Our next job is the airframe for a six-rotor crop-spraying drone. Provincial plant-protection stations buy these by tender, about 3,000 a year, and fit their own rotor units, pump, nozzles and battery. Their crews carry the machine by van, set it up at the field edge and mend it there with hand tools. It should carry 10 litres and take off at no more than 25 kg all up. The airframe, with tank, wiring and flight controller, should stay under 7.5 kg. One person must be able to fold it without tools to fit 1.1 by 1.0 m with the rotor units on (blades aside), and it should stand no higher than 650 mm.

The rotor units clamp on a 30 mm round tube and need its last 50 mm free. Their shaft sits 38.5 mm beyond the tube's end and the body is 80 mm across. They turn 580 mm two-blade propellers at 3,500 rpm in hover and pull up to 118 N each at full throttle. The battery is a 12-cell pack, 44.4 V, 4.7 kg, 200 x 130 x 90 mm high. It gives up to 85 A in hover and 280 A for a few seconds, and has to be swapped by hand between flights. The pump goes under the tank on four M4 screws, 50 x 76 mm apart, with 8 mm hose. Everything lives outdoors in dust and spray mist, gets hosed down and lands hard now and then. The controller's barometer still has to read the outside air.

We're a normal drone builder: assembly hall, a few CNC machines and lathes, printers and a laser. Outside we can get sheet work, castings, composites, extrusions, circuit boards, rubber, any sort of plastics moulding and catalogue parts.

## Design

I start with the loads. At 25 kg each rotor carries 25 × 9.81 / 6 = 41 N in hover. Full throttle gives 118 N each, 708 N in all, or 2.9 times the weight. That is the case for the arms and for everything hung below them. For landing I take three times the weight on four legs, 184 N each.

Six rotors on a regular hexagon stand as far from each other as from the centre. I want about a fifth of a propeller's diameter between the blade tips, so the shafts go at 703.5 mm. This leaves 703.5 − 580 = 123.5 mm. The tubes then end at 665 mm.

**Stacking liquid, battery and hub**

The liquid is the load that changes, so the tank goes under the hub. The battery could go behind the tank, but its centre would then lie about 280 mm aft. Its 46 N would make 13 N m, which the rotors would have to trim out all flight. I lay it on top of the tank instead, under the middle of the hub.

That sets the height. The battery plate's top is 286 mm above the floor and the hub's belly is at 403 mm, which leaves 117 mm for a 90 mm pack. The spare room lets the plate tip up 7 degrees and draw out to the rear. The arms lie at 474 mm and the canopy tops out at 563 mm.

The plate is 2 mm aluminium, laser-cut, with two bent tongues under a keeper at the front and a keyhole over a latch at the rear. An index plunger locks the latch. Raised pads hold the plate 3.5 mm off the tray so that straps pass under it.

The tank is rotomoulded HDPE, 2.4 mm thick: one hollow piece without a seam, from a tool that suits 3,000 a year. Its two mould halves would not let go of a thread, so both necks are injection-moulded in HDPE and spin-welded on. Polyethylene creeps under a bolt, so each of the four M6 tank bolts clamps a 25 mm aluminium spacer in its tunnel. Brass inserts underneath take the pump on its 50 x 76 mm pattern. The tank's underside slopes about 5 degrees there, which over 50 mm would leave two of the pump's feet 4.5 mm short of it. Two EPDM wedges, cut from an extrusion, level the feet. Glue doesn't hold on polyethylene, so an M4 screw in one of the pump's inserts keeps each wedge in place, and comes out when the pump goes on.

**A fold that thrust does not pull on**

Arms could fold on a horizontal pin. If they fold up, thrust itself tries to fold them, and the latch carries the whole 118 N × 371.5 mm = 44 N m. If they fold down, thrust holds them open, but the rotor shafts then hang about 100 mm above the floor, and every 290 mm blade has to be turned level to clear it. With a vertical pivot the same moment lies across the pin, and its two bushes can take it. They are 43.8 mm apart between centres, so on their own they would see 1.0 kN each, or 28 MPa on 6 x 6 mm of sintered bronze, which yields at about 75. I choose the vertical pivot.

It sits 332 mm out and 23 mm beside the tube's axis. Neighbouring pivots are then 333 mm apart, and the tube's tip lies 333 mm beyond its own pivot, so a folded tube ends beside the next hinge. A C-clip on that hinge swings out and catches it. The arm stops at 111 degrees, with the rotor shaft 438 mm from the centre.

Open, the tube's fitting lies in a half shell on the hinge body. A sleeve screws over both and draws them together on a cone. A toggle latch would be quicker, but it pulls on one side only and needs setting as it wears. The sleeve closes all round and has 3 mm of travel in hand. Sleeve, shell and fitting are all PA6-GF30, so heat and damp grow them alike. The sleeve's inner thread is cut on a lathe after moulding, which saves an unscrewing core.

The outer tube is bought carbon fibre, 30 x 28 mm. At the fitting's mouth it sees 118 × 309.5 mm = 36.5 N m, which on 639 mm³ is 57 MPa, where such a laminate bears some 400. It is bonded into the fitting, and a rivet on the neutral line backs the glue.

The inner arm is a 6063-T6 extrusion, 30 x 38 mm with a 1.2 mm wall and four inner rails that give the M3 screws thread. Its weakest section is at the plugged 9 mm ports, with a modulus of about 980 mm³. Even if the hinge body round it carried nothing, 48 N m there makes 49 MPa, and at most 3 × 49 = 147 at the hole's edge, against a yield of about 170.

**One hub, six straight sockets**

Two carbon plates with tube clamps between them would be light, but the electronics would need a sealed box of their own. At this volume I mould one ribbed hub in PA6-GF30, 340 mm across the arm faces and 71 mm deep, and it is that box. At its face each arm brings 118 × 533.5 mm = 63 N m, taken over 98 mm of socket. A moulding core with half a degree of draft would open the mouth by 0.86 mm a side, and the rotor would nod. The sockets are therefore milled straight after moulding, with 0.15 mm play a side.

The legs are 18 x 1.2 mm aluminium tube, splayed 20 degrees. In the hard landing the leg at its socket's mouth bends with 184 N × 135 mm = 25 N m, about 100 MPa. The sockets, tank brackets and skid tees are nylon clamps, so a bent leg comes out with a hex key.

**Current out, spray kept out**

The main plug lasts at 110 A and peaks at 300 A. It hangs mouth down in a bracket between two legs, and two 6 AWG wires run from it to M6 terminals under the power board. From the board each arm gets its own pair. In hover that is 85 / 6 = 14 A, and at full throttle 47 A for seconds, through a tip plug good for 30 A lasting and 60 A peak. The wires run inside the tubes in waves, since folding draws some 40 mm of them through the hinge. The rotor feeds have no fuses, because a blown one could drop the aircraft.

Gaskets close the canopy, belly cover and camera panel, and grommets close the cable ways. A membrane behind nineteen 7 mm holes in the belly lets the barometer breathe. The blades pass at 3,500 / 60 × 2 = 117 Hz, so the controller's deck has two 16 mm ribs to lift its own frequency above that; how far is to be measured.

**Putting it together and taking it apart**

The board and belly cover go in from below. Then the inner arms slide in and are screwed, the hinge bodies follow, and the bonded outer arms go on their pivots. The looms are fed outward from the bay. Legs come next, then the complete tank from below, then the skids. Leads, deck and canopy close the job. An outer arm comes off by its sleeve, locknut and pivot, which is tight in the knuckle and has to be driven out. It is replaced with its fitting, since the two are bonded.

**Against the brief**

- Standing height: 563 mm against 650, met.
- Folded: 2 × 438 + 80 = 956 mm by 2 × 438 × cos 30° + 80 = 839 mm, met.
- Folding and battery change without tools: met. Arms locked safely in flight: missed. The sleeve has no detent, so a loose one has to be caught in the pre-flight check. One that works loose in flight can let its arm fold and bring the machine down, so before release each hinge body must get a sprung catch that holds the tightened sleeve and opens by thumb. Its hold under rotor vibration has to be tested by then too. Where the catch sits and what it bites on have to be worked out: with 3 mm in hand on a 5 mm pitch the sleeve can come tight anywhere within 0.6 of a turn, and over the thread its wall is under 2 mm. I estimate that a tube pulls out of its clip at about 20 N, to be tested.
- Airframe mass: 5.93 kg for frame and tank, about 6.5 kg with the electrics. Under 7.5, to be confirmed on the scale.
- Take-off at 25 kg: 25 − 10 − 4.7 − 6.5 leaves 3.8 kg for six rotor units, pump and spray gear. Rotor units of this thrust commonly weigh 0.7 kg or more, 4.2 kg for six, so with a full tank this is missed; by how much is to be weighed with the stations' kit. Before release the airframe must lose at least 4.2 − 3.8 = 0.4 kg, plus the weight of pump and spray gear. The hub is the heaviest piece at 1.37 kg, and how thin its walls and ribs may get under 63 N m at each face has to be worked out. If the airframe cannot lose enough, I have to ask the buyer whether litres or take-off mass may give way. The model still has neither this weight saving nor the sprung catches for the sleeves.
- Ten litres: to be tested by filling the first tanks.
- Rotor seat, pump pattern and hose: met as drawn. Folded, the C-clip leaves only about 51 mm of the tube's end free against 50, so the tolerances from hub to clip have to be added up, and the clip made thinner if they eat that 1 mm. The pump's feet lie level on their wedges, so its rear two screws have to be about 5 mm longer than the front two.
- Pack size: met with the plate down. Tipped up 7 degrees, the pack clears the belly by only about 5 mm, so drawing it out with its straps on is to be tested.
- Battery current: met at the main plug, 110 A against 85 and 300 A against 280. Heating of the battery leads, board and arm leads at full throttle is to be tested.
- Full thrust: inner arm and carbon tube have margin. The fitting's knuckle is the weak spot, at an estimated 50 MPa against about 110 for moist nylon; to be tested. Still to be worked out before release are the hub's sockets, and the tank's ledges and brackets, which carry (10 + 4.7) × 9.81 × 2.9 / 4 = 105 N each besides the tank's own weight.
- Hard landing: to be tested. If the tank did not tie the legs together, two inserts in each foot would see 184 × 137.5 / 34.5 / 2 = 370 N apiece. I expect them to go before the leg does. One skid touching first doubles the load, and a torn insert costs the hub, which hand tools don't mend. So the inserts' pull-out force has to be measured, and they must get longer, or the socket's foot weaker, until the hub is the last to give.
- Dust, spray mist and hosing down, and the barometer behind its membrane: to be tested.
- Field repair with hand tools: met for arms, legs and covers. The tank's welded necks are replaced with the tank.

design.py (build123d, millimetres) builds the pieces and their assembly, and ends with product, the parts list, where each made piece names the folder of its shop programs. Its other words: bodies: what moves as one, the first standing still; joins: how the copies of a body hold; joints: a tree, each at 0 in the pose drawn; after: joints that move first; holds_by: the pair that keeps a setting, or hand, or load; lifts_off: kept on by its weight, or free to be pulled out; stops: copies that meet at the end of a range; followers: pushed along until they touch; cables: drawn only; order: each copy with the way it comes from, and how far; show: about six seconds of the product at work; comes_out: pulls right out; slings: cloth or cord fast to two bodies; limbs: a latch, tab or flap that bends as part of its piece; carries: the load of its use; yearly: how many are made in a year; spec: the ratings, loads, sizes and flows of such a product. Part 1 of 3:

FILE: design.py
"""Six-arm folding airframe of a 10 litre crop-spraying drone: wired and with its controller, but without motors, pump, battery, satellite receiver and radars."""

from functools import cache
from math import cos, radians, sin, tan

from build123d import *


DRAFT = 0.6  # degrees, on mouldings
M2_CLEAR, M2_NUT_TRAP, M3_CLEAR, M3_NUT_TRAP, M3_HEAD_ROOM, M6_CLEAR = 2.4, 4.05, 3.4, 5.7, 6.4, 6.6
M3_INSERT_D, M3_INSERT_L, M4_INSERT_D, M4_INSERT_L = 4, 5, 5, 6
PILOT = 2.3  # for 2.9 tapping screws
SIDES = (-1, 1)

# Arms. An arm's frame has x outward from the hub's centre, and z = 0 in the plane of the arms.
ARM_Z, WHEELBASE = 474, 1407
ARM_ANGLES = [30 + 60 * k for k in range(6)]
ARM_W, ARM_H, ARM_R, ARM_WALL = 30, 38, 10, 1.2
ARM_RAIL_W, ARM_RAIL_T = 6, 3.2  # the four screw rails inside the extrusion
ARM_ROOT, ARM_L = 72, 256
ARM_PLAY, LEAD_IN, HUB_LEAD = 0.15, 0.6, 1  # a side, in hub and hinge body: the extrusion may be 0.3 over size
TUBE_D, TUBE_WALL, TUBE_L, TUBE_TIP = 30, 1, 330, 665  # the standard 30 mm seat of a rotor unit
COLLAR_D, COLLAR_L, COLLAR_LIP, COLLAR_RIBS, COLLAR_STRETCH = 54, 15, 4, 48, 0.5
HOSE_D, HOSE_CLIP_W, HOSE_CLIP_T, HOSE_EYE = 8, 6, 1.5, 12
STEM_HALF, STEM_SCREW = 2.7, 4.5  # the screw of a hose clip
INNER_CLIP_AT, OUTER_CLIP_AT = 240, 492

# Hub, about the middle of the plane of the arms
HUB_R, HUB_TOP, HUB_KNEE, HUB_BOTTOM, HUB_BEVEL = 170, 26, -31, -45, 40
HUB_WALL, HUB_SKIN, RIB = 2.8, 2.4, 1.3
FACE_HALF, FACE_LONG, HUB_WAIST = 35.5, 45.5, (62, 138)
RINGS, RIB_OFFSET, RING_KINK = (91, 109, 127, 145), 17, 25
BAY_R, LEDGE_Z, LEDGE_BORE, CABLE_WAY = 69, -22, 104, 22
ROOT_SCREWS = RINGS[::2]
SOCKET_WALL, ROOT_SEAT, BOSS_D = 3.2, 23, 7.6
PAD_W, PAD_FROM = 55, 84
CANOPY_SCREW_R, CANOPY_POST = 158, 37
COVER_SCREW_R, DECK_Z, DECK_T = 79, 28, 2
DECK_ANGLES, BOARD_ANGLES, BELLY_ANGLES = (30, 150, 210, 330), (60, 120, 240, 300), range(0, 360, 60)
LENS_Z, LENS = 11, (32, 22, 18)  # upper width, lower width, height
PANEL_Z, PANEL_W, PANEL_H, PANEL_T, PANEL_SCREW, PANEL_SCREW_Z = -2, 76, 48, 6, 25, -15
CAMERA_WINDOW, CAMERA_SEAL, CAMERA_SEAL_T, CAMERA_SEAL_FIT = 26, 38, 3, 2

# Canopy, in the hub's frame. A crown is its height in the middle, and its fall 100 along and 100 across.
CANOPY_RIM, CANOPY_WALL, CANOPY_DRAFT, CREASE, CREASE_R = 28, 2.2, 6, 48, 7
BRIM_CROWN, CHEEK_CROWN, HAUNCH_CROWN, SPINE_CROWN = (60, 8, 6), (88, 18, 22.5), (83, 14.5, 21), (89, 15.5, 10)
CHEEK_PLAN = [(-190, 36), (-150, 84), (-122, 108), (-24, 118), (72, 30)]
HAUNCH_PLAN = [(-60, 30), (-36, 116), (38, 114), (53, 101), (138, 77), (190, 36)]
SPINE_PLAN = [(-195, 40), (0, 64), (195, 40)]
GASKET_T, GASKET_BEAD, GASKET_LIP = 2.5, 1, 3  # only its narrow bead is squeezed, by half
RIM_GROOVE, RIM_GROOVE_DEPTH = (0.9, 1.9), 1.5  # in the hub's rim, measured from its outside
CANOPY_HEAD, CANOPY_WELL, CANOPY_HOLE = 6.9, 8.2, 4.2  # well and hole take up the scatter of the two mouldings' shrinkage

# Electrics, in the hub's frame
BOARD_D, BOARD_T, BOARD_SCREW_R = 126, 2, 57.5
BOARD_Z = LEDGE_Z - BOARD_T
XT90, XT30 = (10, 21, 15, 11, 5.8), (5.2, 10.2, 10, 5, 2)  # socket's length, width and height, pole pitch, pin
MOTOR_SOCKET_R, SUPPLY_X, MOTOR_PLUG_H = 36, 46, 9
ARM_WIRES = [((3, 5), 4.2), ((-3, 5), 4.2), ((0, -5), 2)]  # plus, minus and throttle: place in the grommet, and size
SLACK_STEP, SLACK_SWAY = 35, 8.5  # waves of the arm wires
TIP_PLUG, TIP_PLUG_AT, TIP_PLUG_Z, TIP_POLES = (16, 8.2, 20), 644, -7.8, 7.2  # XT60, 17.2 across its corners
CONTROLLER, POWER_MODULE, RECEIVER, LAMP, MODULE_X = (54, 40, 15), (28, 40, 12), (28, 46, 12), (26, 20, 7), 122
TERMINALS, TERMINAL_D, TERMINAL_H, TERMINAL_PIN = [(-11, -18), (11, -18)], 16, 8, 10  # plus, minus
BOARD_WAY, BOARD_WAY_R, BOARD_WAY_ANGLE = 14, 42.5, 240  # leads pass from the bay to the belly through this hole
LUG_T, LUG_L = 1.5, 24
BELLY_R, BELLY_DEPTH, BELLY_SIDE, BELLY_WALL, BELLY_SEAL, BELLY_GAP = 86, 25, 52, 2, 2, 1.3
BELLY_Z = HUB_BOTTOM - BELLY_GAP
EXIT_X, EXIT_Z, GROMMET_HOLE, BATTERY_WIRE, PUMP_WIRE = 11, -12.5, 12, 8, 2.3  # all leads leave the belly sideways, above the battery
PUMP_SOCKET, PUMP_SOCKET_L = 13, 14
BREATHER_X, BREATHER_D, BREATHER_T = 30, 50, 0.3  # lets the barometer read the outside air
GRILLE_HOLE, GRILLE_PITCH, GRILLE_RINGS = 7, 9, (1, 6, 12)  # the holes under the breather, ring by ring
DECK_SLOT_X, DECK_SLOT = 50, (44, 14)
DECK_RIB_Y, DECK_RIB_H, DECK_RIB_T, DECK_RIB_R = 28, 16, 1.5, 1  # two ribs keep the controller from ringing with the rotors' blades
DECK_RIB_FOOT, DECK_RIB_CREST = 73, 50  # half lengths
PLUG_W, PLUG_H, PLUG_L, PLUG_POLES, PLUG_BRACKET_H = 34, 16, 36, 17, 16  # QS8
PLUG_NOSE, PLUG_WEB, PLUG_SCREW, PLUG_EAR = 22, 3, 23, 15.5  # under its nuts, its flange is as thick as the bracket's web

# Fold joint. Its frame is the arm's, moved out to the outer face of the hinge body's flange.
JOINT_AT = 340
PIVOT, PIVOT_D, PIVOT_L, PIVOT_TIGHT, FOLD = (-8, 23), 6, 50, 0.03, 111  # a ground shoulder, tight in the knuckle, turns in the two bushes
BODY_L, BODY_WALL, FLANGE_T, FLANGE_BACK = 74, 2.7, 12, 26
BODY_SCREWS, PORT_X, PORT_D = (-60, -30), -45, 9
BEAD_L, BEAD_H, SCREW_RING = 3, 0.8, 8.6  # the bead round the body's mouth, and the ring round each screw's head
LUG_Z, LUG_GAP, BUSH_D, BUSH_L = PIVOT_L / 2 - 0.1, 17.3, 10, 6
FITTING_D, FITTING_FROM, FITTING_TO, KNUCKLE_R = 34, -8, 54, 6.5
TUBE_SEAT, RIVET_X, RIVET_D, RIVET_HOLE, BACK_R = TUBE_D + 0.25, 27, 4, 4.1, 18  # the tube is bonded with epoxy and riveted
SHELL_R, SHELL_TIP_R, SHELL_L, SHELL_CONE, SHELL_EDGE, SHELL_LEAD = 20.8, 19.2, 41, 28, 5, 1.3
THREAD_FLANK, RELIEF_PITCHES = 15, 1.25  # all coarse threads are trapezoidal; the inner ones are cut on the lathe, not moulded on a turning core
THREAD_PITCH, THREAD_H, THREAD_TIP, THREAD_FROM, THREAD_TURNS, THREAD_PLAY = 5, 1.8, 1.3, 4.5, 3, 0.2
SLEEVE_D, SLEEVE_NOSE_D, SLEEVE_L, SLEEVE_GRIP, SLEEVE_GAP, SLEEVE_FLUTES = 49, 41, 52, 35, 3, 36  # the gap takes up the cone's scatter, swelling and wear
SLEEVE_OPEN = 11 * 360  # off its thread after four turns, the sleeve slides on along the tube
CLIP_SKEW = 6  # the clip stops short of square to the tube, so that its jaws leave the rotor's 50 mm seat free
CLIP_PIN, CLIP_SWING, CLIP_T, CLIP_H, CLIP_HIP = (-6, -35), FOLD + 30 - CLIP_SKEW, 12, 24.5, 16.8
CLIP_JAW, CLIP_THROAT, CLIP_CELL, JAW_ROOT, JAW_OPEN = 2.8, 26.5, 7.6, 56, 9.7  # the jaws thicken toward the hip; the tube pulls out at about 20 N, once the nylon has taken up its moisture
CLIP_CORES = [(23.3, 16.9, 2), (46.5, 11.4, 2.6)]  # round cells in the corners of the waffle
MOUNT_Z, MOUNT_R, MOUNT_SCREW_Z, MOUNT_SEAT = 21, 6.2, 8, 4
SWIVEL_D, WAVE_T = 4, 0.5  # the swivel's shoulder screws; wave washers are drawn flat

# Landing gear. A leg's frame starts on the skid's axis, with z up the leg and y toward the tank.
LEG_D, LEG_WALL, SKID_WALL, LEG_X, SPLAY = 18, 1.2, 1, 65.5, 20
LEG_FROM, LEG_TO, LEG_RAIL_W, LEG_RAIL_T = 9.5, 439.5, 6, 3.5
SKID_Y, SKID_L, CUSHION_D, CUSHION_BORE, CUSHION_L, CUSHION_FROM = 263, 516, 38, 17, 175, 86
SKID_Z = CUSHION_D / 2
CLAMP_R, CLAMP_PLAY, SLIT, EAR_X, EAR_R, EAR_HALF = 12, 0.08, 1.6, 13.5, 4.5, 3.5
SOCKET_AT, SOCKET_EARS, SOCKET_SCREWS = 396, (5, 22), (12, 30)
SOCKET_SEAT, SOCKET_DEPTH, DRILL_POINT = 18.25, LEG_TO - SOCKET_AT, 118
FOOT_Y, FOOT_SIZE, FOOT_T, FOOT_HOLES = 106, (50, 39), 3.5, (40, 30)
FOOT_PATTERN = [(i * FOOT_HOLES[0] / 2, j * FOOT_HOLES[1] / 2) for i in SIDES for j in SIDES]
BRACKET_AT, BRACKET_L, BRACKET_EARS, BRACKET_SCREW, CHEEK_GAP = 234, 32, (7, 25), 16, 10.2
TEE_HALF, TEE_TOP, TEE_R, TEE_EAR, TEE_SCREW, TEE_GAP = 18, 39, 11.5, 34, 15, 0.4
TEE_SEAT, TEE_EAR_SEAT = 10.5, 3.5
LEG_CLIP_AT = 331

# Tank, in the product's frame. A facet is three of its points, and is mirrored to the other side.
TANK_WALL, TANK_EDGE, TANK_TOP, TANK_BELT, TRAY_Z = 2.4, 7, 303, 220, 284
TANK_FACETS = [
    [(0, 0, TANK_TOP), (90, 0, TANK_TOP), (0, 90, TANK_TOP)],
    [(96, 0, TANK_TOP), (96, 90, TANK_TOP), (150, 0, 293)],
    [(0, 152, TANK_BELT), (90, 152, TANK_BELT), (0, 134, TANK_TOP)],
    [(-186, 76, TANK_BELT), (-133, 151, TANK_BELT), (-112, 134, TANK_TOP)],
    [(-186, 0, TANK_BELT), (-186, 76, TANK_BELT), (-166, 0, TANK_TOP)],
    [(120, 152, 215), (174, 62, 198), (96, 134, TANK_TOP)],
    [(175, 0, 198), (175, 62, 198), (150, 0, 293)],
    [(0, 152, TANK_BELT), (90, 152, TANK_BELT), (0, 150, 202)],
    [(0, 150, 202), (90, 150, 202), (0, 62, 166)],
    [(-186, 76, TANK_BELT), (-133, 151, TANK_BELT), (-168, 62, 166)],
    [(-186, 0, TANK_BELT), (-186, 76, TANK_BELT), (-160, 0, 166)],
    [(120, 152, 215), (174, 62, 198), (152, 62, 166)],
    [(175, 0, 198), (175, 62, 198), (152, 0, 160)],
    [(0, 0, 160), (90, 0, 160), (0, 90, 160)],
]
LEDGE_TOP, LEDGE_UNDER, TANK_HALF = 238, 213, 168
RAIL_FACETS = [
    [(0, 0, LEDGE_TOP), (90, 0, LEDGE_TOP), (0, 90, LEDGE_TOP)],
    [(0, TANK_HALF, TANK_BELT), (90, TANK_HALF, TANK_BELT), (0, TANK_HALF - 0.5, LEDGE_TOP)],
    [(0, TANK_HALF, 210), (90, TANK_HALF, 210), (0, 100, 198)],
    [(-96, TANK_HALF, TANK_BELT), (-116, 150, TANK_BELT), (-95, TANK_HALF, LEDGE_TOP)],
    [(86, TANK_HALF, TANK_BELT), (108, 150, TANK_BELT), (85, TANK_HALF, LEDGE_TOP)],
    [(-125, 0, TANK_BELT), (-125, 90, TANK_BELT), (-125, 0, LEDGE_TOP)],
    [(116, 0, TANK_BELT), (116, 90, TANK_BELT), (116, 0, LEDGE_TOP)],
    [(0, 0, 198), (90, 0, 198), (0, 90, 198)],
]
CHEEK_FACETS = [
    [(-232, 66, 280), (-170, 66, 264), (-170, 100, 252)],
    [(0, 0, 291), (90, 0, 291), (0, 90, 291)],
    [(-232, 66, 270), (-150, 114, 240), (-150, 115, 200)],
    [(-246, 0, 240), (-246, 60, 240), (-172, 0, 168)],
    [(-238, 66, 254), (-176, 66, 180), (-152, 116, 216)],
    [(-240, 0, 240), (-240, 60, 240), (-240, 0, 280)],
    [(-130, 0, 240), (-130, 60, 240), (-130, 0, 280)],
    [(0, 150, 202.5), (90, 150, 202.5), (0, 62, 166.5)],
]
KEEL_PROFILE = [(-300, 274), (-195, 302), (-140, 302), (-140, 250), (150, 250), (156, 190), (128, 158), (-137, 134), (-260, 243)]
KEEL_STEPS = [(-49, -17, 35, 144.5), (-15, 33, 27, 149), (28, 128, 21, 157.5)]  # level terraces in its floor: from, to, half width and height
FLANK_PAD, FLANK_PAD_H = (-46, 46, 12, 84), 2  # on each sloping underside, from the keel's edge up
NOSE_X, NOSE_R = -217, 69
TRAY_PLAN = [(-127, 80), (-108, 97), (101, 97), (104, 44), (190, 40)]
TRAY_PADS, STRAP_GAP = [(-101, -88, 72), (-48, -20, 76), (20, 44, 76), (84, 138, 28)], 3.5  # the plate lies on these, and its straps pass between them
TRAY_FLOOR = TRAY_Z - STRAP_GAP
STRAP_NOTCH = (22, 254, 122)  # half width and height of its floor, and its inner wall
DENT_PLAN, DENT_Z = [(130, 90), (121, 105), (141, 140), (185, 90)], 226  # stiffens each rear corner
TANK_BOLT_Y, TANK_BOLT_HOLE, WASHER_T = 155, 10.5, 1.6
SPACER_D, SPACER_BORE = 10, 7  # a tube in each tunnel takes the bolt's clamping off the polyethylene
FILLER_AT, FILLER_LEAN = (-225, 0, 294), 15
NECK_D, NECK_H, NECK_SEAT, NECK_ROOT, NECK_BORE, NECK_WALL = 109, 36, 3.5, 104, 86, 2
NECK_PITCH, NECK_RIDGE, NECK_TIP, NECK_THREAD, NECK_TURNS = 6, 2.5, 1.7, 15.5, 2  # the moulded thread of both necks
CAP_PLAY, OUTLET_PLAY, CAP_LEDGE = 0.4, 0.25, 1.6  # the play a side, and the plain bore above the relief
CAP_D, CAP_FROM, CAP_WALL, CAP_LOBES, CAP_SPOKES, CAP_SPOKE_W, CAP_SPOKE_TURN = 117, 19, 2.5, 12, 3, 18, 25
SEAL_T, SEAL_FIT, FOAM_T, FOAM_FIT = 2, 1.6, 4, 2.8  # the gaskets of outlet and filler, free and hand tight
STRAINER_D, STRAINER_T, STRAINER_DEPTH = 90, 1.2, 38
CAP_CEILING = NECK_H + FOAM_FIT
CAP_TOP, CAP_OFF = CAP_CEILING + CAP_WALL, 360 * (NECK_TURNS + 1)
RING_FROM, RING_H, RING_T, TETHER_W, TETHER_T, TETHER_LOOP = 5, 12, 2, 10, 1.5, 72
RING_SLOT = (-8, 29, 4)  # in each side of the neck ring: its place, length and width
BUTTON_D, BUTTON_STEM, BUTTON_Z, VENT_D = 28, 12, CAP_TOP + TETHER_T + 0.2, 2
VALVE_D, VALVE_T = 9, 1  # the flange of the vent valve
OUTLET_X, SUMP_D, SUMP_Z = -97, 72, 126
OUTLET_D, OUTLET_H, OUTLET_BORE, OUTLET_FOOT, OUTLET_CAP_D, OUTLET_CAP_FROM = 36, 19, 27, 44, 48, 3
SPOUT_FACE, SPOUT_T = OUTLET_H + SEAL_FIT, 2.5
OUTLET_CEILING = SPOUT_FACE + SPOUT_T
PORT_THREAD, PORT_PITCH, PORT_CORE, PORT_L, PORT_SEAT = 13.16, 1.337, 11.8, 8, 12  # G1/4 port of the push-in fitting
PLATE_T, PLATE_FRONT, PLATE_TILT = 2, -104, 7
TONGUE_L, TONGUE_BEND, TONGUE_R, TONGUE_FROM = 8, 20, 2, 12  # two tongues dip under the keeper, so that nothing stands proud under the pack
KEEPER_FROM, KEEPER_LIP, KEEPER_HALF, KEEPER_SCREW, KEEPER_SINK, KEEPER_SET = -124, -108.5, 72, -116, 2.6, 3  # its slot takes up the scatter of the tank's length
LATCH_X, LATCH_ARM, LATCH_HUB_R, LATCH_END_R, LATCH_PIN, LATCH_L, LATCH_PLAY, KEYHOLE_R = 128, 11, 5.5, 8.5, 6, 6, 0.5, 10
LATCH_TOP = LATCH_L - 0.1
PLUNGER_THREAD, PLUNGER_PITCH, PLUNGER_L, PLUNGER_PIN, PLUNGER_LIFT = 6, 0.75, 3.5, 4, 2.5
PLATE_PLAN = [(PLATE_FRONT + 3, KEEPER_HALF), (-99, 86), (-28, 86), (-22, 94), (22, 94), (28, 86), (98, 86), (98, 34), (112, 30), (156, 17)]
TOP_INSERTS = [*((x, s * 118, TANK_TOP) for x in (-70, 70) for s in SIDES), *((-146, s * 45, TANK_TOP) for s in SIDES), (KEEPER_SCREW, 0, TRAY_FLOOR), (LATCH_X, 0, TRAY_Z)]
UNDER_INSERTS = [*((x, s * 38, z) for x, z in ((57, 152), (107, 156.5)) for s in SIDES), *((x, s * y, z) for y, z in ((87, 176), (155, 208)) for x in (-24, 24) for s in SIDES)]  # pump, radar and flow meter
WEDGE_X, WEDGE_W, WEDGE_Z, WEDGE_HOLE = (49, 115), 16, 149.3, 4.5  # two wedges level the pump's feet under the sloping keel
CHIN_INSERTS, CHIN_SLOPE = [(x, s * 38, z) for x, z in ((-148, 143.8), (-168, 161.5)) for s in SIDES], 41.5  # forward radar


def polar(along, across, angle):
    """A point of a frame that is turned about z."""
    c, s = cos(radians(angle)), sin(radians(angle))
    return along * c - across * s, along * s + across * c


def both_sides(half):
    """A whole outline from its half on the +y side."""
    return [*half, *((x, -y) for x, y in reversed(half))]


def outline(points, radius=0.0, grow=0.0):
    """A flat face through corners, grown all round and then rounded."""
    area = sum(a[0] * b[1] - b[0] * a[1] for a, b in zip(points, [*points[1:], points[0]]))
    with BuildSketch() as shape:
        Polygon(*(points if area > 0 else points[::-1]), align=None)
        if grow:
            offset(amount=grow, kind=Kind.INTERSECTION)
        if radius:
            fillet(shape.vertices(), radius)
    return shape.face()


def oblong(x0, x1, y0, y1, radius=0.0, grow=0.0):
    return outline([(x0, y0), (x1, y0), (x1, y1), (x0, y1)], radius, grow)


def drafted(face, z0, z1, angle=DRAFT, plane=Plane.XY):
    """A face extruded from z0 to z1 of a plane; it narrows on the way by the draft angle."""
    start = Plane((0, 0, z0), z_dir=(0, 0, z1 - z0))
    solid = Solid.extrude(face.face().moved(Pos(0, 0, z0)), (0, 0, z1 - z0))
    if angle:
        solid = solid.draft([f for f in solid.faces() if abs(f.normal_at().Z) < 0.5], start, angle)
    return solid.moved(plane.location)


def parted(face, half, angle=DRAFT, plane=Plane.XY):
    """A face extruded both ways from the mould's parting, with draft."""
    return drafted(face, 0, half, angle, plane).fuse(drafted(face, 0, -half, angle, plane))


def peg(d, z0, z1, at=(0, 0), angle=0.0, plane=Plane.XY):
    """A round boss or core pin, d across at z0, that narrows toward z1 by the draft angle."""
    start, length = Plane((*at, z0), z_dir=(0, 0, z1 - z0)), abs(z1 - z0)
    solid = Solid.make_cone(d / 2, d / 2 - length * tan(radians(angle)), length, start) if angle else Solid.make_cylinder(d / 2, length, start)
    return solid.moved(plane.location)


def turned(profile, wall=0.0, radius=0.0):
    """A profile of (radius, z) that starts and ends on z, revolved about it; or the room inside its wall."""
    face = outline([(r or -wall, z) for r, z in profile], grow=-wall)
    if radius:
        for corner in [Vector(v) for v in face.vertices() if v.X > 0.01]:
            hollow = sum(face.is_inside(corner + polar(0.1, 0, a)) for a in range(5, 360, 10)) > 18
            face = face.fillet_2d(radius + hollow * wall, [face.vertices().sort_by_distance(corner)[0]])
    return Solid.revolve(face.moved(Plane.XZ.location), 360, Axis.Z)


def thread_turns(foot, crest, tip, pitch, start, turns):
    """Single turns of a right-hand thread about z, counted from the height `start`. It rises from the radius `foot` to `crest`, where it is `tip` wide."""
    half = tip / 2 + (crest - foot) * tan(radians(THREAD_FLANK))
    section = outline([(foot, -half), (crest, -tip / 2), (crest, tip / 2), (foot, half)])
    turn = Solid.sweep(section.moved(Plane.XZ.location), Wire([Edge.make_helix(pitch, pitch, foot)]), is_frenet=True)
    return [turn.moved(Pos(0, 0, start + k * pitch) * Rot(0, 0, 360 * (k % 1))) for k in turns]


def brick(x0, x1, y0, y1, z0, z1):
    return Solid.make_box(abs(x1 - x0), abs(y1 - y0), abs(z1 - z0), Plane((min(x0, x1), min(y0, y1), min(z0, z1))))


def hexagon(across_flats, at=(0, 0), turn=0):
    corners = [polar(across_flats / 2 / cos(radians(30)), 0, turn + 60 * k) for k in range(6)]
    return outline([(at[0] + x, at[1] + y) for x, y in corners])


def arm_section(grow=0.0):
    """The inner arm's outline, for Plane.YZ."""
    return oblong(-ARM_W / 2, ARM_W / 2, -ARM_H / 2, ARM_H / 2, ARM_R + grow, grow)


def on_arms(shapes, angles=ARM_ANGLES):
    return [shape.moved(Rot(0, 0, a)) for a in angles for shape in shapes]


ACROSS = Plane.XZ  # its z is -y


# ---- Hub and covers

HUB_QUARTER = [polar(HUB_R, -FACE_LONG, 30), polar(HUB_R, FACE_HALF, 30), HUB_WAIST, (FACE_HALF, HUB_R)]
HUB_PLAN = both_sides([*HUB_QUARTER, *((-x, y) for x, y in reversed(HUB_QUARTER))])
END_X = HUB_QUARTER[0][0]
TAIL_WALL = Plane((END_X - HUB_TOP * tan(radians(DRAFT)), 0, 0), x_dir=(0, 1, 0), z_dir=(cos(radians(DRAFT)), 0, -sin(radians(DRAFT))))
NOSE_WALL = Plane(Rot(0, 0, 180) * TAIL_WALL.location)
PAD_HOLES = [(sx * LEG_X + x, sy * FOOT_Y + y) for sy in SIDES for sx in SIDES for x, y in FOOT_PATTERN]


def ring_plan(r, grow=0.0, radius=0.0, half=RIB_OFFSET):
    """The twelve-sided outline of the bay and of the ring ribs."""
    return outline([polar(r, s * half, a) for a in ARM_ANGLES for s in SIDES], radius, grow)


def rim_band(outer, inner, z0, z1, angle):
    """A band round the hub's rim between two depths from its outside; it narrows toward z1."""
    return drafted(outline(HUB_PLAN, grow=-outer), z0, z1, angle).cut(drafted(outline(HUB_PLAN, grow=-inner), z0, z1, -angle))


def lens_outline(grow=0.0):
    upper, lower, height = (v / 2 for v in LENS)
    return outline([(-lower, -height), (lower, -height), (upper, height), (-upper, height)], 3 + grow, grow)


def hub_skin(wall=0.0, skin=0.0):
    """The hub's outer body with its four leg recesses, or the room inside its walls."""
    knee = HUB_KNEE + wall * tan(radians(HUB_BEVEL / 2))
    with BuildPart() as body:
        add(drafted(outline(HUB_PLAN, grow=-wall), HUB_TOP, knee))
        add(drafted(outline(HUB_PLAN, grow=-wall - (HUB_TOP - knee) * tan(radians(DRAFT))), knee, HUB_BOTTOM + skin, HUB_BEVEL))
        for sx in SIDES:
            for sy in SIDES:
                pad = oblong(sx * LEG_X - PAD_W / 2, sx * LEG_X + PAD_W / 2, sy * PAD_FROM, sy * 2 * HUB_R, grow=skin)
                add(drafted(pad, HUB_KNEE + 0.5 + skin, HUB_BOTTOM - 1, -3), mode=Mode.SUBTRACT)
    return body.part


PAD_Z = HUB_KNEE + 0.5


@cache
def hub_pockets():
    """The cells of the rib grid, each cored from above, from below or from both sides."""
    with BuildSketch() as grid:
        add(outline(HUB_PLAN))
        add(ring_plan(ARM_ROOT - 0.1), mode=Mode.SUBTRACT)
        add([ring_plan(r, RIB / 2, half=RING_KINK).cut(ring_plan(r, -RIB / 2, half=RING_KINK)) for r in RINGS], mode=Mode.SUBTRACT)
        add(on_arms([oblong(0, 2 * HUB_R, y - RIB / 2, y + RIB / 2) for y in (-RIB_OFFSET, 0, RIB_OFFSET)]), mode=Mode.SUBTRACT)
        add(on_arms([oblong(0, 2 * HUB_R, -RIB / 2, RIB / 2)], BOARD_ANGLES), mode=Mode.SUBTRACT)
        Rectangle(2 * polar(RINGS[-1], -RING_KINK, 30)[0], RIB, mode=Mode.SUBTRACT)
    room, rings = hub_skin(HUB_WALL, HUB_SKIN), [ring_plan(r, half=RING_KINK) for r in RINGS]
    arch = drafted(arm_section(SOCKET_WALL), BAY_R, HUB_R, 0, Plane.YZ)
    vault = drafted(oblong(-RIB_OFFSET, RIB_OFFSET, 2 * HUB_BOTTOM, ARM_H / 2 + 0.5, ARM_R + 3), BAY_R, HUB_R, 0, Plane.YZ)
    along_arm = [drafted(oblong(RINGS[-1] + 1, HUB_R - 3.2, y - 3.4, y + 3.4), HUB_BOTTOM, HUB_TOP, 0.55) & vault for y in (-12.6, -4.2, 4.2, 12.6)]  # gills
    between = []
    for cell in grid.faces():
        x, y, _ = cell.center()
        arm = max(ARM_ANGLES, key=lambda a: polar(x, y, -a)[0])
        ring = sum(not plan.is_inside((x, y)) for plan in rings)
        if abs(polar(x, y, -arm)[1]) < RIB_OFFSET:  # over and under the arch of a socket
            if arm == ARM_ANGLES[0]:
                cell = cell.moved(Rot(0, 0, -arm))
                along_arm.append((drafted(cell, HUB_TOP, 1, 0.55) & room.moved(Rot(0, 0, -arm))).cut(arch))
                along_arm += [drafted(cell, HUB_BOTTOM, HUB_TOP, 0.55) & vault] if ring < len(RINGS) else []
        elif abs(y) > abs(x) * tan(radians(30)) or ring in (0, len(RINGS)):  # over a leg, round the bay or along the rim
            between.append(drafted(cell, HUB_TOP, HUB_BOTTOM, 0.55) & room)
        elif ring == 1:  # nose and tail: a web at half height, then a flat pad for electronics
            between += [drafted(cell, HUB_TOP, HUB_SKIN / 2, 0.55), drafted(cell, HUB_BOTTOM, -HUB_SKIN / 2, 0.55)]
        else:
            between.append(drafted(cell, HUB_BOTTOM, HUB_TOP - HUB_SKIN, 0.55))
    return between + on_arms(along_arm)


def hub_windows():
    """The openings in the nose (camera window and panel screws) and in the tail (lens)."""
    w = CAMERA_WINDOW / 2
    nose = [drafted(oblong(-w, w, PANEL_Z - w, PANEL_Z + w, 4), 1, -HUB_WALL - 1, 0, NOSE_WALL), *(peg(PILOT, 1, -8.5, (s * PANEL_SCREW, PANEL_SCREW_Z), plane=NOSE_WALL) for s in SIDES)]
    return nose, [drafted(lens_outline().moved(Pos(0, LENS_Z)), 1, -HUB_WALL - 1, 0, TAIL_WALL)]


@cache
def hub_moulding():
    """The hub as it leaves the mould."""
    crown = ARM_H / 2 + 1.5
    with BuildPart() as hub:
        add(hub_skin())
        bay = [drafted(ring_plan(BAY_R + 0.4), HUB_TOP, LEDGE_Z + HUB_SKIN), drafted(ring_plan(BAY_R + 0.2), HUB_BOTTOM, LEDGE_Z), peg(LEDGE_BORE, LEDGE_Z + HUB_SKIN, LEDGE_Z, angle=2)]
        add(hub_pockets() + bay, mode=Mode.SUBTRACT)
        # Bosses: canopy posts, arm screws, deck, belly cover, board, leg sockets, camera panel
        bosses = on_arms([
            peg(BOSS_D, CANOPY_POST, crown, (CANOPY_SCREW_R, 0), -DRAFT),
            *(peg(d, z, crown, (x, 0), -0.55) for x in ROOT_SCREWS for d, z in ((8.8, HUB_BOTTOM), (9.4, HUB_TOP)))])
        bosses += on_arms([peg(BOSS_D, DECK_Z, crown, (COVER_SCREW_R, 0), -DRAFT)], DECK_ANGLES)
        bosses += on_arms([peg(6, HUB_BOTTOM + 10, HUB_BOTTOM + 1, (COVER_SCREW_R, 0), -1)], BELLY_ANGLES)
        bosses += on_arms([peg(6.5, LEDGE_Z + 10, LEDGE_Z + 1, (BOARD_SCREW_R, 0), -1)], BOARD_ANGLES)
        bosses += [peg(BOSS_D, PAD_Z + 8, PAD_Z + 1, at, -1) for at in PAD_HOLES]
        bosses += [drafted(oblong(-END_X + 2, -END_X + 10, s * PANEL_SCREW - 3, s * PANEL_SCREW + 3), PANEL_SCREW_Z + 3, HUB_BOTTOM, -0.55) & hub_skin(2, 2) for s in SIDES]
        add(bosses)
        holes = on_arms([
            peg(M3_INSERT_D, CANOPY_POST, CANOPY_POST - M3_INSERT_L, (CANOPY_SCREW_R, 0)), peg(3.6, CANOPY_POST, crown + 1, (CANOPY_SCREW_R, 0), DRAFT),
            *(peg(3.6, s * ROOT_SEAT, s, (x, 0), 0.55) for x in ROOT_SCREWS for s in SIDES),
            *(peg(6, s * ROOT_SEAT, -s * HUB_BOTTOM, (x, 0), -DRAFT) for x in ROOT_SCREWS for s in SIDES)])
        holes += on_arms([peg(M3_INSERT_D, DECK_Z, DECK_Z - M3_INSERT_L - 1, (COVER_SCREW_R, 0))], DECK_ANGLES)
        holes += on_arms([peg(PILOT, HUB_BOTTOM, HUB_BOTTOM + 8.5, (COVER_SCREW_R, 0))], BELLY_ANGLES)
        holes += on_arms([peg(PILOT, LEDGE_Z, LEDGE_Z + 8.5, (BOARD_SCREW_R, 0))], BOARD_ANGLES)
        holes += [peg(M3_INSERT_D, PAD_Z, PAD_Z + M3_INSERT_L + 1, at) for at in PAD_HOLES]
        holes += [room for end in hub_windows() for room in end]
        holes += [rim_band(*RIM_GROOVE, HUB_TOP, HUB_TOP - RIM_GROOVE_DEPTH, 1)]
        holes += [drafted(oblong(-END_X + 3.4, -END_X + 8.4, s * PANEL_SCREW - 1.4, s * PANEL_SCREW + 1.4), PANEL_SCREW_Z - 3, HUB_BOTTOM, -0.55) for s in SIDES]  # under the panel's bosses
        groove = outline([(END_X + 1, HUB_KNEE + 5), (END_X - 1.3, HUB_KNEE + 5), (END_X - 1.5, HUB_KNEE), (END_X - 8.2, HUB_KNEE - 8), (END_X - 8.4, HUB_BOTTOM), (END_X + 1, HUB_BOTTOM)])
        holes += [drafted(groove, y - 1.5, y + 1.5, 0, ACROSS) for y in range(-36, 37, 9)]
        add(holes, mode=Mode.SUBTRACT)
    return hub.part


def make_hub():
    with BuildPart() as hub:
        add(hub_moulding(), clean=False)
        mouth = drafted(arm_section(ARM_PLAY - 0.5), HUB_R - HUB_LEAD - 0.5, HUB_R + 1, -45, Plane.YZ)
        add(on_arms([drafted(arm_section(ARM_PLAY), ARM_ROOT, HUB_R + 1, 0, Plane.YZ).fuse(mouth, peg(CABLE_WAY, ARM_ROOT, BAY_R - 1, plane=Plane.YZ))]), mode=Mode.SUBTRACT)
    return hub.part


def crown_height(crown, x, y):
    top, along, across = crown
    return top - along * (x / 100) ** 2 - across * (y / 100) ** 2


def under_crown(crown, drop):
    """All that lies under one of the canopy's doubly curved faces."""
    reach, sag = 210, (1, -1, 1)
    top, along, across = crown
    poles = [[((i - 1) * reach, (j - 1) * reach, top - drop - (along * sag[i] + across * sag[j]) * (reach / 100) ** 2) for j in range(3)] for i in range(3)]
    return Solid.extrude(Face.make_bezier_surface(poles), (0, 0, -120))


def crease(a, b, foot, drop):
    """The sloping face that rises from the line a to b on the crown `foot`; its normal points out of the raised side."""
    a, b = (Vector(*p, crown_height(foot, *p)) for p in (a, b))
    along = (b - a).normalized()
    out = Vector(-along.Y, along.X, 0).normalized()
    return Plane(a, z_dir=out * sin(radians(CREASE)) + along.cross(out) * cos(radians(CREASE))).offset(-drop)


def crowned(blank, crown, drop):
    """A blank cut off at a crown, and blended from the crown into its creases."""
    panel = (blank & under_crown(crown, drop * 1.06)).solid()
    top = panel.faces().sort_by(Axis.Z)[-1]
    creases = [f for f in panel.faces() if 0.2 < f.normal_at().Z and not f.is_same(top)]
    return panel.fillet(CREASE_R - drop, [e for e in top.edges() if any(e.is_same(side) for f in creases for side in f.edges())])


def terrace(plan, crown, foot, drop):
    """A raised panel of the canopy's +y side, bounded by creases."""
    panel = brick(-200, 200, 20, 200, 2, 120)
    for a, b in zip(plan, plan[1:]):
        panel = panel.split(crease(a, b, foot, drop), Keep.BOTTOM)
    return crowned(panel, crown, drop)


@cache
def canopy_skin(wall=0.0):
    """The canopy as one solid, or the room under it."""
    panels = [
        terrace(CHEEK_PLAN, CHEEK_CROWN, BRIM_CROWN, wall),
        terrace(HAUNCH_PLAN[:4], HAUNCH_CROWN, BRIM_CROWN, wall).fuse(terrace([(30, 30), (30, 105), *HAUNCH_PLAN[4:]], HAUNCH_CROWN, BRIM_CROWN, wall))]
    ribs = []
    for x, half in SPINE_PLAN:
        z, half, run = crown_height(HAUNCH_CROWN, x, half), half - wall / sin(radians(CREASE)), 1 / tan(radians(CREASE))
        ribs.append(Wire.make_polygon([(x, -half - 20 * run, z - 20), (x, -half + 24 * run, z + 24), (x, half - 24 * run, z + 24), (x, half + 20 * run, z - 20), (x, half + 20 * run, -20), (x, -half - 20 * run, -20)]))
    with BuildPart() as body:
        add(crowned(Solid.make_loft(ribs), SPINE_CROWN, wall))
        for panel in panels:
            add([panel, panel.mirror(Plane.XZ)])
        add(drafted(outline(HUB_PLAN, grow=-wall - 1), CANOPY_RIM + 1, 100, CANOPY_DRAFT), mode=Mode.INTERSECT)
        brim = (drafted(outline(HUB_PLAN, grow=-wall), CANOPY_RIM, 100, CANOPY_DRAFT) & under_crown(BRIM_CROWN, wall)).solid()
        add(brim.fillet(CREASE_R / 2 - wall, brim.faces().sort_by(Axis.Z)[-1].edges()))
    return body.part


def make_canopy():
    with BuildPart() as canopy:
        add(canopy_skin())
        wells = on_arms([peg(CANOPY_WELL + 3.2, CANOPY_POST, 60, (CANOPY_SCREW_R, 0), -2)])
        add(canopy_skin(CANOPY_WALL).cut(*wells), mode=Mode.SUBTRACT)
        add(on_arms([peg(CANOPY_WELL, CANOPY_POST + 2, 60, (CANOPY_SCREW_R, 0), -2), peg(CANOPY_HOLE, CANOPY_POST, CANOPY_POST + 2, (CANOPY_SCREW_R, 0))]), mode=Mode.SUBTRACT)
    return canopy.part


def make_canopy_gasket():
    """Its tongue is pressed into the hub's rim, its bead seals under the canopy's, and its lip leads the canopy on."""
    flange, top = GASKET_T - GASKET_BEAD, GASKET_T + GASKET_LIP
    with BuildPart() as gasket:
        add(drafted(outline(HUB_PLAN, grow=-0.2), 0, flange, 0))
        add(drafted(outline(HUB_PLAN, grow=-CANOPY_WALL - 0.1), flange, top, CANOPY_DRAFT))
        add(drafted(outline(HUB_PLAN, grow=-CANOPY_WALL - 1.5), 0, top, 4), mode=Mode.SUBTRACT)
        add([rim_band(0.4, 1.8, flange, GASKET_T, 22), rim_band(RIM_GROOVE[0] - 0.05, RIM_GROOVE[1] + 0.05, 0, 0.2 - RIM_GROOVE_DEPTH, 3)])
    return gasket.part


def deck_rib():
    """A rib along x, with a strip of the deck under it; its ends slope down to the deck."""
    top, root = DECK_T + DECK_RIB_H, DECK_RIB_T / 2
    tip = root - DECK_RIB_H * tan(radians(DRAFT))
    corner = [(DECK_RIB_FOOT, DECK_T), (DECK_RIB_FOOT, top), (DECK_RIB_CREST, top)]
    with BuildPart() as rib:
        with BuildSketch(Plane.YZ) as section:
            add([oblong(-2 * DECK_T, 2 * DECK_T, 0, DECK_T), outline([(-root, DECK_T), (root, DECK_T), (tip, top), (-tip, top)])])
            fillet(section.vertices().sort_by_distance((0, DECK_T))[:2], DECK_RIB_R)
        extrude(amount=DECK_RIB_FOOT, both=True)
        with BuildSketch(Plane.XZ):
            add([outline([(s * x, z) for x, z in corner]) for s in SIDES])
        extrude(amount=2 * DECK_T, both=True, mode=Mode.SUBTRACT)
    return rib.part


def make_deck():
    with BuildPart() as deck:
        with BuildSketch():
            add(ring_plan(BELLY_R, radius=5))
            with Locations([polar(COVER_SCREW_R, 0, a) for a in DECK_ANGLES]):
                Circle(3.8 / 2, mode=Mode.SUBTRACT)
            with GridLocations(2 * DECK_SLOT_X, 0, 2, 1):
                SlotOverall(*DECK_SLOT, rotation=90, mode=Mode.SUBTRACT)
        extrude(amount=DECK_T)
        add([deck_rib().moved(Pos(0, s * DECK_RIB_Y)) for s in SIDES])
    return deck.part


BOARD_WAY_AT = polar(BOARD_WAY_R, 0, BOARD_WAY_ANGLE)


def board_holes():
    """Each hole's centre and size: screws, terminals, the cable way, and the poles of the sockets."""
    return [
        *((polar(BOARD_SCREW_R, 0, a), 3.2) for a in BOARD_ANGLES), *((at, TERMINAL_PIN + 0.2) for at in TERMINALS), (BOARD_WAY_AT, BOARD_WAY),
        *((polar(MOTOR_SOCKET_R, s * XT90[3] / 2, a), XT90[4] + 0.2) for a in ARM_ANGLES for s in SIDES),
        *(((end * SUPPLY_X, s * XT30[3] / 2), XT30[4] + 0.2) for end in SIDES for s in SIDES)]


def make_power_board():
    with BuildPart() as board:
        with BuildSketch():
            Circle(BOARD_D / 2)
            for at, d in board_holes():
                with Locations(at):
                    Circle(d / 2, mode=Mode.SUBTRACT)
        extrude(amount=BOARD_T)
    return board.part


# The cover's two flat sides, and on them the exits of battery plus, battery minus, pump and the builder's sensor leads
BELLY_SIDES = [Plane((0, s * BELLY_SIDE, EXIT_Z), x_dir=(s, 0, 0), z_dir=(0, s * cos(radians(DRAFT)), -sin(radians(DRAFT)))) for s in (1, -1)]
EXITS = [side.location * Pos(s * EXIT_X, 0) for side in BELLY_SIDES for s in SIDES]


def belly_dish(wall):
    dish = drafted(ring_plan(BAY_R - 1, -wall, 12 - wall), 0, wall - BELLY_DEPTH, 15)
    for side in BELLY_SIDES:
        dish = dish.split(side.offset(-wall), Keep.BOTTOM)
    return dish.fillet(3 - wall, dish.edges().group_by(Axis.Z)[0])


def belly_exits():
    return [peg(d, 1, -BELLY_WALL, plane=Plane(place)) for place, d in zip(EXITS, (GROMMET_HOLE, GROMMET_HOLE, PUMP_SOCKET + 0.2, GROMMET_HOLE))]


def make_belly_cover():
    with BuildPart() as cover:
        add([belly_dish(0), drafted(ring_plan(BELLY_R, radius=5), 0, -HUB_SKIN, 2)])
        add(belly_dish(BELLY_WALL), mode=Mode.SUBTRACT)
        add(on_arms([peg(7, 0, BELLY_GAP, (COVER_SCREW_R, 0), 2)], BELLY_ANGLES))  # the screws seat these on the hub, outside the gasket
        add(on_arms([peg(3.8, BELLY_GAP, -HUB_SKIN, (COVER_SCREW_R, 0))], BELLY_ANGLES), mode=Mode.SUBTRACT)
        add(belly_exits(), mode=Mode.SUBTRACT)
        with BuildSketch(Plane((BREATHER_X, 0, -BELLY_DEPTH))):
            for ring, count in enumerate(GRILLE_RINGS):
                with PolarLocations(ring * GRILLE_PITCH, count):
                    Circle(GRILLE_HOLE / 2)
        extrude(amount=BELLY_WALL, mode=Mode.SUBTRACT)
    return cover.part


BELLY_SEAL_R = (COVER_SCREW_R - 2, BAY_R - 1)


def make_belly_gasket():
    with BuildPart() as gasket:
        with BuildSketch():
            add(ring_plan(BELLY_SEAL_R[0], radius=5))
            add(ring_plan(BELLY_SEAL_R[1], radius=5), mode=Mode.SUBTRACT)
        extrude(amount=BELLY_SEAL)
    return gasket.part


def panel_outline(grow=0.0):
    w, h = PANEL_W / 2, PANEL_H / 2
    return outline([(-w + 10, -h), (w - 10, -h), (w, -h + 12), (w, h), (-w, h), (-w, -h + 12)], 5 + grow, grow)


def make_camera_panel():
    """The nose insert. The floor of its sunk middle presses the gasket; the builder opens the thin eye in it for a camera."""
    w, floor = CAMERA_SEAL / 2 - 2, CAMERA_SEAL_FIT + 2
    with BuildPart() as panel:
        add(drafted(panel_outline(), 0, PANEL_T, 12))
        wells = [peg(10, 0, PANEL_T, (s * PANEL_SCREW, PANEL_SCREW_Z - PANEL_Z), -2) for s in SIDES]
        add(drafted(panel_outline(-2), 0, PANEL_T - 2, 12).cut(*wells, drafted(oblong(-w, w, -w, w, 6), CAMERA_SEAL_FIT, PANEL_T, -15)), mode=Mode.SUBTRACT)
        add([drafted(oblong(-w, w, -w, w, 3, -2.4), floor, PANEL_T, -15), peg(17, floor - 0.8, floor, angle=-45)], mode=Mode.SUBTRACT)
        for s in SIDES:
            add([peg(M3_HEAD_ROOM, 2, PANEL_T, (s * PANEL_SCREW, PANEL_SCREW_Z - PANEL_Z), -2), peg(M3_CLEAR, 0, 2, (s * PANEL_SCREW, PANEL_SCREW_Z - PANEL_Z))], mode=Mode.SUBTRACT)
    return panel.part


def make_camera_gasket():
    with BuildPart() as gasket:
        with BuildSketch():
            RectangleRounded(CAMERA_SEAL, CAMERA_SEAL, 4)
            RectangleRounded(CAMERA_WINDOW, CAMERA_WINDOW, 4, mode=Mode.SUBTRACT)
        extrude(amount=CAMERA_SEAL_T)
    return gasket.part


def make_arm_grommet():
    """Seals an arm's cable way and holds its three wires, which are threaded through before their plugs go on. Its z runs out along the arm."""
    r, wall = CABLE_WAY / 2, BAY_R + 0.2 - ARM_ROOT
    with BuildPart() as grommet:
        with BuildSketch(Plane.XZ):
            add(outline([(0, wall - 1.5), (r + 3, wall - 1.5), (r + 3, wall), (r + 0.4, wall), (r + 0.4, 0), (r + 0.7, 0.3), (r - 0.6, 1.8), (r - 2, 1.8), (r - 2.2, wall + 1.5), (0, wall + 1.5)]))
        revolve(axis=Axis.Z)
        add([peg(d, wall - 1.5, wall + 1.5, at) for at, d in ARM_WIRES], mode=Mode.SUBTRACT)  # drawn as the wires stretch them
    return grommet.part


def make_tail_lens():
    with BuildPart() as lens:
        add(drafted(lens_outline(2), 0, 1.6, 8))
        add(drafted(lens_outline(-0.1), 0, -HUB_WALL, 1))
        add(drafted(lens_outline(-1.6), -HUB_WALL, 0, 1), mode=Mode.SUBTRACT)
        add([drafted(oblong(x - 1, x + 1, -6.5, 6.5), 1.6, 2.2, 35) for x in range(-9, 10, 3)])  # diffusing ribs
    return lens.part


def plug_bracket_pins(s):
    """One half of each clamp screw's hole."""
    return [peg(M3_CLEAR, 0, s * CLAMP_R, (end * (LEG_X + PLUG_EAR), 0), plane=ACROSS) for end in SIDES]


def make_plug_bracket():
    """An H-section bar with a slit clamp for each leg, pushed up against the leg sockets. The battery plug is screwed to its web, mouth down."""
    half, end, r, bore = PLUG_BRACKET_H / 2, LEG_X + PLUG_EAR + EAR_R, LEG_D / 2 + 2.5, LEG_D + 2 * CLAMP_PLAY
    x, y = LEG_X - r, PLUG_H / 2 + 0.2
    with BuildPart() as bracket:
        with BuildSketch(mode=Mode.PRIVATE) as plan:
            Rectangle(2 * LEG_X, 2 * r - 1.4)
            Rectangle(2 * end, 2 * EAR_HALF)
            with GridLocations(2 * LEG_X, 0, 2, 1):
                Circle(r)
                Circle(bore / 2, mode=Mode.SUBTRACT)
            add([oblong(s * LEG_X, s * end, -SLIT / 2, SLIT / 2) for s in SIDES], mode=Mode.SUBTRACT)
        add(parted(plan.face(), half))
        for s in SIDES:
            add([drafted(oblong(-x, x, -y - 0.4, y + 0.4, 1), s * PLUG_WEB / 2, s * half, -1), *plug_bracket_pins(s)], mode=Mode.SUBTRACT)
            add([peg(bore + 1.6, s * half, s * (half - 1), (leg * LEG_X, 0), 45) for leg in SIDES], mode=Mode.SUBTRACT)
        add([drafted(oblong(-PLUG_W / 2 - 0.2, PLUG_W / 2 + 0.2, -y, y, 3), -PLUG_WEB, PLUG_WEB, 0), *(peg(M3_CLEAR, -PLUG_WEB, PLUG_WEB, (s * PLUG_SCREW, 0)) for s in SIDES)], mode=Mode.SUBTRACT)
    return bracket.part


# ---- Arms

ARM_TAPPED = [(x - ARM_ROOT, way) for x in ROOT_SCREWS for way in ((0, 0, 1), (0, 0, -1))] + [
    (JOINT_AT + x - ARM_ROOT, way) for x in BODY_SCREWS for way in ((0, 0, 1), (0, 0, -1), (0, 1, 0), (0, -1, 0))]
ARM_PORT = JOINT_AT + PORT_X - ARM_ROOT
ARM_END = ARM_ROOT + ARM_L - JOINT_AT
BODY_Y, BODY_Z = ARM_W / 2 + BODY_WALL, ARM_H / 2 + BODY_WALL
SEAT_R = FITTING_D / 2 + 0.03
BULKHEAD = ARM_END + 3
CONE_SLOPE = (SHELL_R - SHELL_TIP_R) / (SHELL_L - SHELL_CONE)


def make_inner_arm():
    with BuildPart() as arm:
        with BuildSketch(Plane.YZ):
            RectangleRounded(ARM_W, ARM_H, ARM_R)
            RectangleRounded(ARM_W - 2 * ARM_WALL, ARM_H - 2 * ARM_WALL, ARM_R - ARM_WALL, mode=Mode.SUBTRACT)
            with GridLocations(ARM_W - ARM_RAIL_T, 0, 2, 1):
                Rectangle(ARM_RAIL_T, ARM_RAIL_W)
            with GridLocations(0, ARM_H - ARM_RAIL_T, 1, 2):
                Rectangle(ARM_RAIL_W, ARM_RAIL_T)
        extrude(amount=ARM_L)
        chamfer(arm.faces().sort_by(Axis.X)[0].outer_wire().edges(), LEAD_IN)
        add([peg(3, 0, ARM_H, plane=Plane((x, 0, 0), z_dir=way)) for x, way in ARM_TAPPED], mode=Mode.SUBTRACT)  # M3
        with Locations((ARM_PORT, 0, 0)):
            Cylinder(PORT_D / 2, 2 * ARM_H, mode=Mode.SUBTRACT)
    return arm.part


def lock_thread(foot, turns):
    """The lock's thread, which runs on from the half shell over the fitting's back."""
    return [turn.moved(Plane.YZ.location) for turn in thread_turns(foot, SHELL_R + THREAD_H, THREAD_TIP, THREAD_PITCH, THREAD_FROM, turns)]

def shell_body():
    """The outside of the half shell and of the fitting's back ribs: a cylinder that ends in the locking cone."""
    tip = [(SHELL_TIP_R + SHELL_LEAD * CONE_SLOPE, SHELL_L - SHELL_LEAD), (SHELL_TIP_R - SHELL_LEAD, SHELL_L)]
    return turned([(0, -1), (SHELL_R, -1), (SHELL_R, SHELL_CONE), *tip, (0, SHELL_L)]).moved(Plane.YZ.location)


def hinge_rooms():
    """The hinge body's socket with its cable way; its seat, open on the side of the pivot; and its side screw holes."""
    gap = outline([(0, -SEAT_R - 0.1), (32, -LUG_GAP - 0.15), (32, LUG_GAP + 0.15), (0, SEAT_R + 0.1)])
    lands = [land for s in SIDES for land in (brick(-BODY_L, 0, 2.2 * s, 3.4 * s, -BODY_Z, BODY_Z), brick(-BODY_L, 0, -BODY_Y, BODY_Y, 2.2 * s, 3.4 * s))]  # straight ribs beside the screws take up the draft
    bore = drafted(arm_section(ARM_PLAY + 0.02), ARM_END, -BODY_L, -0.5, Plane.YZ).cut(*lands).fuse(drafted(arm_section(ARM_PLAY), ARM_END, -BODY_L, 0, Plane.YZ))
    mouth = drafted(arm_section(ARM_PLAY + 1), -BODY_L, 2 - BODY_L, 30, Plane.YZ)
    socket = [bore.fuse(mouth), peg(CABLE_WAY + 3, ARM_END, BULKHEAD, angle=25, plane=Plane.YZ)]  # a funnel leads the loom's plug through the bulkhead
    shoulder = brick(-40, BULKHEAD, -1, BODY_Y, -30, 30).cut(peg(2 * KNUCKLE_R + 0.5, -30, 30, PIVOT))
    seat = [peg(2 * SEAT_R, BULKHEAD, SHELL_L, plane=Plane.YZ), drafted(gap, -30, SHELL_L, 0, Plane.YZ).cut(shoulder)]
    return socket, seat, [peg(M3_CLEAR, -LUG_Z, LUG_Z, (x, 0), plane=ACROSS) for x in BODY_SCREWS]


def block_cores():
    """The pockets and insert holes of the ribbed block that carries the clip."""
    pockets = [(-4.2, 4.2, 18), *((s * z0, s * z1, y) for s in SIDES for z0, z1, y in ((11.8, 16.2, 13), (17.8, LUG_Z - 2, 4)))]
    wall = peg(2 * SEAT_R + 4.4, -FLANGE_T, 0, plane=Plane.YZ)
    return [*(drafted(oblong(-FLANGE_T + 2.2, -2.2, z0, z1, 0.8), FLANGE_BACK + 1, y, 1, ACROSS).cut(wall) for z0, z1, y in pockets),
            *(peg(M3_INSERT_D, FLANGE_BACK, FLANGE_BACK - 7, (CLIP_PIN[0], s * MOUNT_SCREW_Z), plane=ACROSS) for s in SIDES)]


def make_hinge_body():
    flange_plan = [(0, -FLANGE_BACK - 1), (0, 31), (-25, 31), (-25, 15), (-FLANGE_T, -3), (-FLANGE_T, -FLANGE_BACK - 1)]
    fan = [[(-1.8, 18), (-1.8, -2), (-5.6, -2), (-5.6, 16.4)], [(-7.2, 16), (-7.2, -2), (-10.5, -2), (-15.5, 5.5), (-10.3, 16.2)],
           [(-11.6, 16.8), (-16.6, 7.2), (-22.6, 15.2), (-14, 19.3)], [(-15, 20.8), (-23, 17), (-23, 22.4), (-15, 23)], [(-15, 24.6), (-23, 24), (-22, 28.6), (-13, 29)]]
    with BuildPart() as body:
        # Half shell with its thread
        add(shell_body())
        add(lock_thread(SHELL_R - 0.4, range(THREAD_TURNS)))
        split(bisect_by=ACROSS.offset(-SHELL_EDGE))
        # Socket for the inner arm, and the flange with its two lugs
        skin = drafted(arm_section(BODY_WALL), -BODY_L, BULKHEAD - 0.5, 0, Plane.YZ)
        add([skin, drafted(arm_section(BODY_WALL + BEAD_H), -BODY_L, BEAD_L - BODY_L, 0, Plane.YZ)])
        rings = [(plane, s * z, s, (x, 0)) for plane, z in ((Plane.XY, BODY_Z), (ACROSS, BODY_Y)) for s in SIDES for x in BODY_SCREWS]
        add([peg(SCREW_RING, z, z + s * BEAD_H, at, 10, plane).cut(peg(M3_HEAD_ROOM - 0.2, z, z + s, at, -10, plane)) for plane, z, s, at in rings])
        plan = outline(flange_plan)
        add(parted(plan.fillet_2d(6, plan.vertices().group_by(Axis.Y)[-1]), LUG_Z))
        split(bisect_by=ACROSS.offset(FLANGE_BACK), keep=Keep.BOTTOM)
        socket, seat, side_pins = hinge_rooms()
        for room in socket + seat:
            add(room, mode=Mode.SUBTRACT)
        cores = [*block_cores(), *side_pins, *(peg(M3_CLEAR, -LUG_Z, LUG_Z, (x, 0)) for x in BODY_SCREWS)]
        for s in SIDES:
            cores += [drafted(outline(cell, 0.6), s * LUG_Z, s * (LUG_GAP + 1.8), 1).cut(skin) for cell in fan]
            cores += [peg(BUSH_D - 0.08, s * LUG_Z, s * (LUG_Z - BUSH_L), PIVOT), peg(PIVOT_D + 1, 0, s * LUG_Z, PIVOT), peg(PORT_D, 0, s * LUG_Z, (PORT_X, 0))]
        add(cores, mode=Mode.SUBTRACT)
    return body.part


TUBE_FROM = TUBE_TIP - TUBE_L - JOINT_AT


def fitting_moulding():
    px, py = PIVOT
    half, rail = FITTING_D / 2, SHELL_EDGE - 0.15
    with BuildPart() as fitting:
        # Its back carries the thread on, so that the sleeve ties fitting and shell together all round
        add(peg(2 * BACK_R, -0.5, RIVET_X + 6, plane=Plane.YZ))
        add(lock_thread(BACK_R - 0.4, [k - 0.5 for k in range(THREAD_TURNS + 1)]))
        split(bisect_by=ACROSS.offset(-SHELL_EDGE - 0.8), keep=Keep.BOTTOM)
        barrel = peg(FITTING_D, FITTING_FROM, FITTING_TO, plane=Plane.YZ)
        add(barrel.chamfer(0.8, None, [barrel.edges().sort_by(Axis.X)[-1]]))
        # Two ribs complete the shell's cone. Two rails butt on the shell's edges, so that it cannot twist under thrust
        with BuildSketch(mode=Mode.PRIVATE) as comb:
            add(oblong(1.8, SHELL_L - 0.8, rail, SHELL_EDGE + 2.2))
            add([oblong(x - 1.2, x + 1.2, SHELL_EDGE, py) for x in (RIVET_X + 6.5, SHELL_L - 2.5)])
        add(shell_body() & parted(comb.face(), SHELL_R + 1))
        # The knuckle's web runs out tangent to the barrel
        with BuildSketch(mode=Mode.PRIVATE) as knuckle:
            with Locations(PIVOT):
                Circle(KNUCKLE_R)
            add(outline([(FITTING_FROM + 0.2, 2), (0, 2), (0, half), (px + KNUCKLE_R - 0.3, py + 1.5), (FITTING_FROM + 0.2, py)]))
        add(parted(knuckle.face(), half + 0.05))
        cell = outline([(-4.9, 12.5), (-2.7, 12.5), (-2.7, 16.5), (-3.3, 17.5), (-4.9, 17)], 0.6)
        add([drafted(cell, s * LUG_GAP, s * 3, 0.55).cut(peg(FITTING_D + 0.2, FITTING_FROM, 0, plane=Plane.YZ)) for s in SIDES], mode=Mode.SUBTRACT)
        add([peg(TUBE_SEAT - 0.2, FITTING_TO, TUBE_FROM, angle=0.5, plane=Plane.YZ), peg(TUBE_SEAT + 0.8, FITTING_TO, FITTING_TO - 1.5, angle=25, plane=Plane.YZ)], mode=Mode.SUBTRACT)
        add(peg(TUBE_D - 3, TUBE_FROM, FITTING_FROM - 1, plane=Plane.YZ), mode=Mode.SUBTRACT)
        for s in SIDES:
            add([peg(PIVOT_D - 0.7, 0, s * LUG_GAP, PIVOT, -DRAFT), peg(PIVOT_D + 1, s * LUG_GAP, s * (LUG_GAP - 1.6), PIVOT, 30)], mode=Mode.SUBTRACT)
    return fitting.part


def make_tube_fitting():
    with BuildPart() as fitting:
        add(fitting_moulding())
        # The seat is drilled straight: it centres the tube, and the glue keys into the cut face
        add([peg(TUBE_SEAT, TUBE_FROM, FITTING_TO, plane=Plane.YZ), peg(TUBE_SEAT, TUBE_FROM, TUBE_FROM - 2, angle=DRILL_POINT / 2, plane=Plane.YZ)], mode=Mode.SUBTRACT)
        add([peg(PIVOT_D - PIVOT_TIGHT, -LUG_Z, LUG_Z, PIVOT), peg(RIVET_HOLE, 0, -SHELL_R, (RIVET_X, 0), plane=ACROSS)], mode=Mode.SUBTRACT)
    return fitting.part


def cut_thread(bore, root, tip, pitch, start, mouth, end):
    """What the lathe cuts from a moulded bore: a thread from the mouth on, and its relief up to `end`. The groove lies at `start` on the +x side."""
    relief = end - RELIEF_PITCHES * pitch
    turns = [k + 0.25 for k in range(-2, 5) if mouth - 1.4 * pitch < start + (k + 0.25) * pitch < relief + 0.4 * pitch]
    groove = [turn & brick(-2 * root, 2 * root, -2 * root, 2 * root, mouth - 1, relief + 1) for turn in thread_turns(bore - 0.4, root, tip, pitch, start, turns)]
    return [peg(2 * root + 0.2, relief, end), *groove]
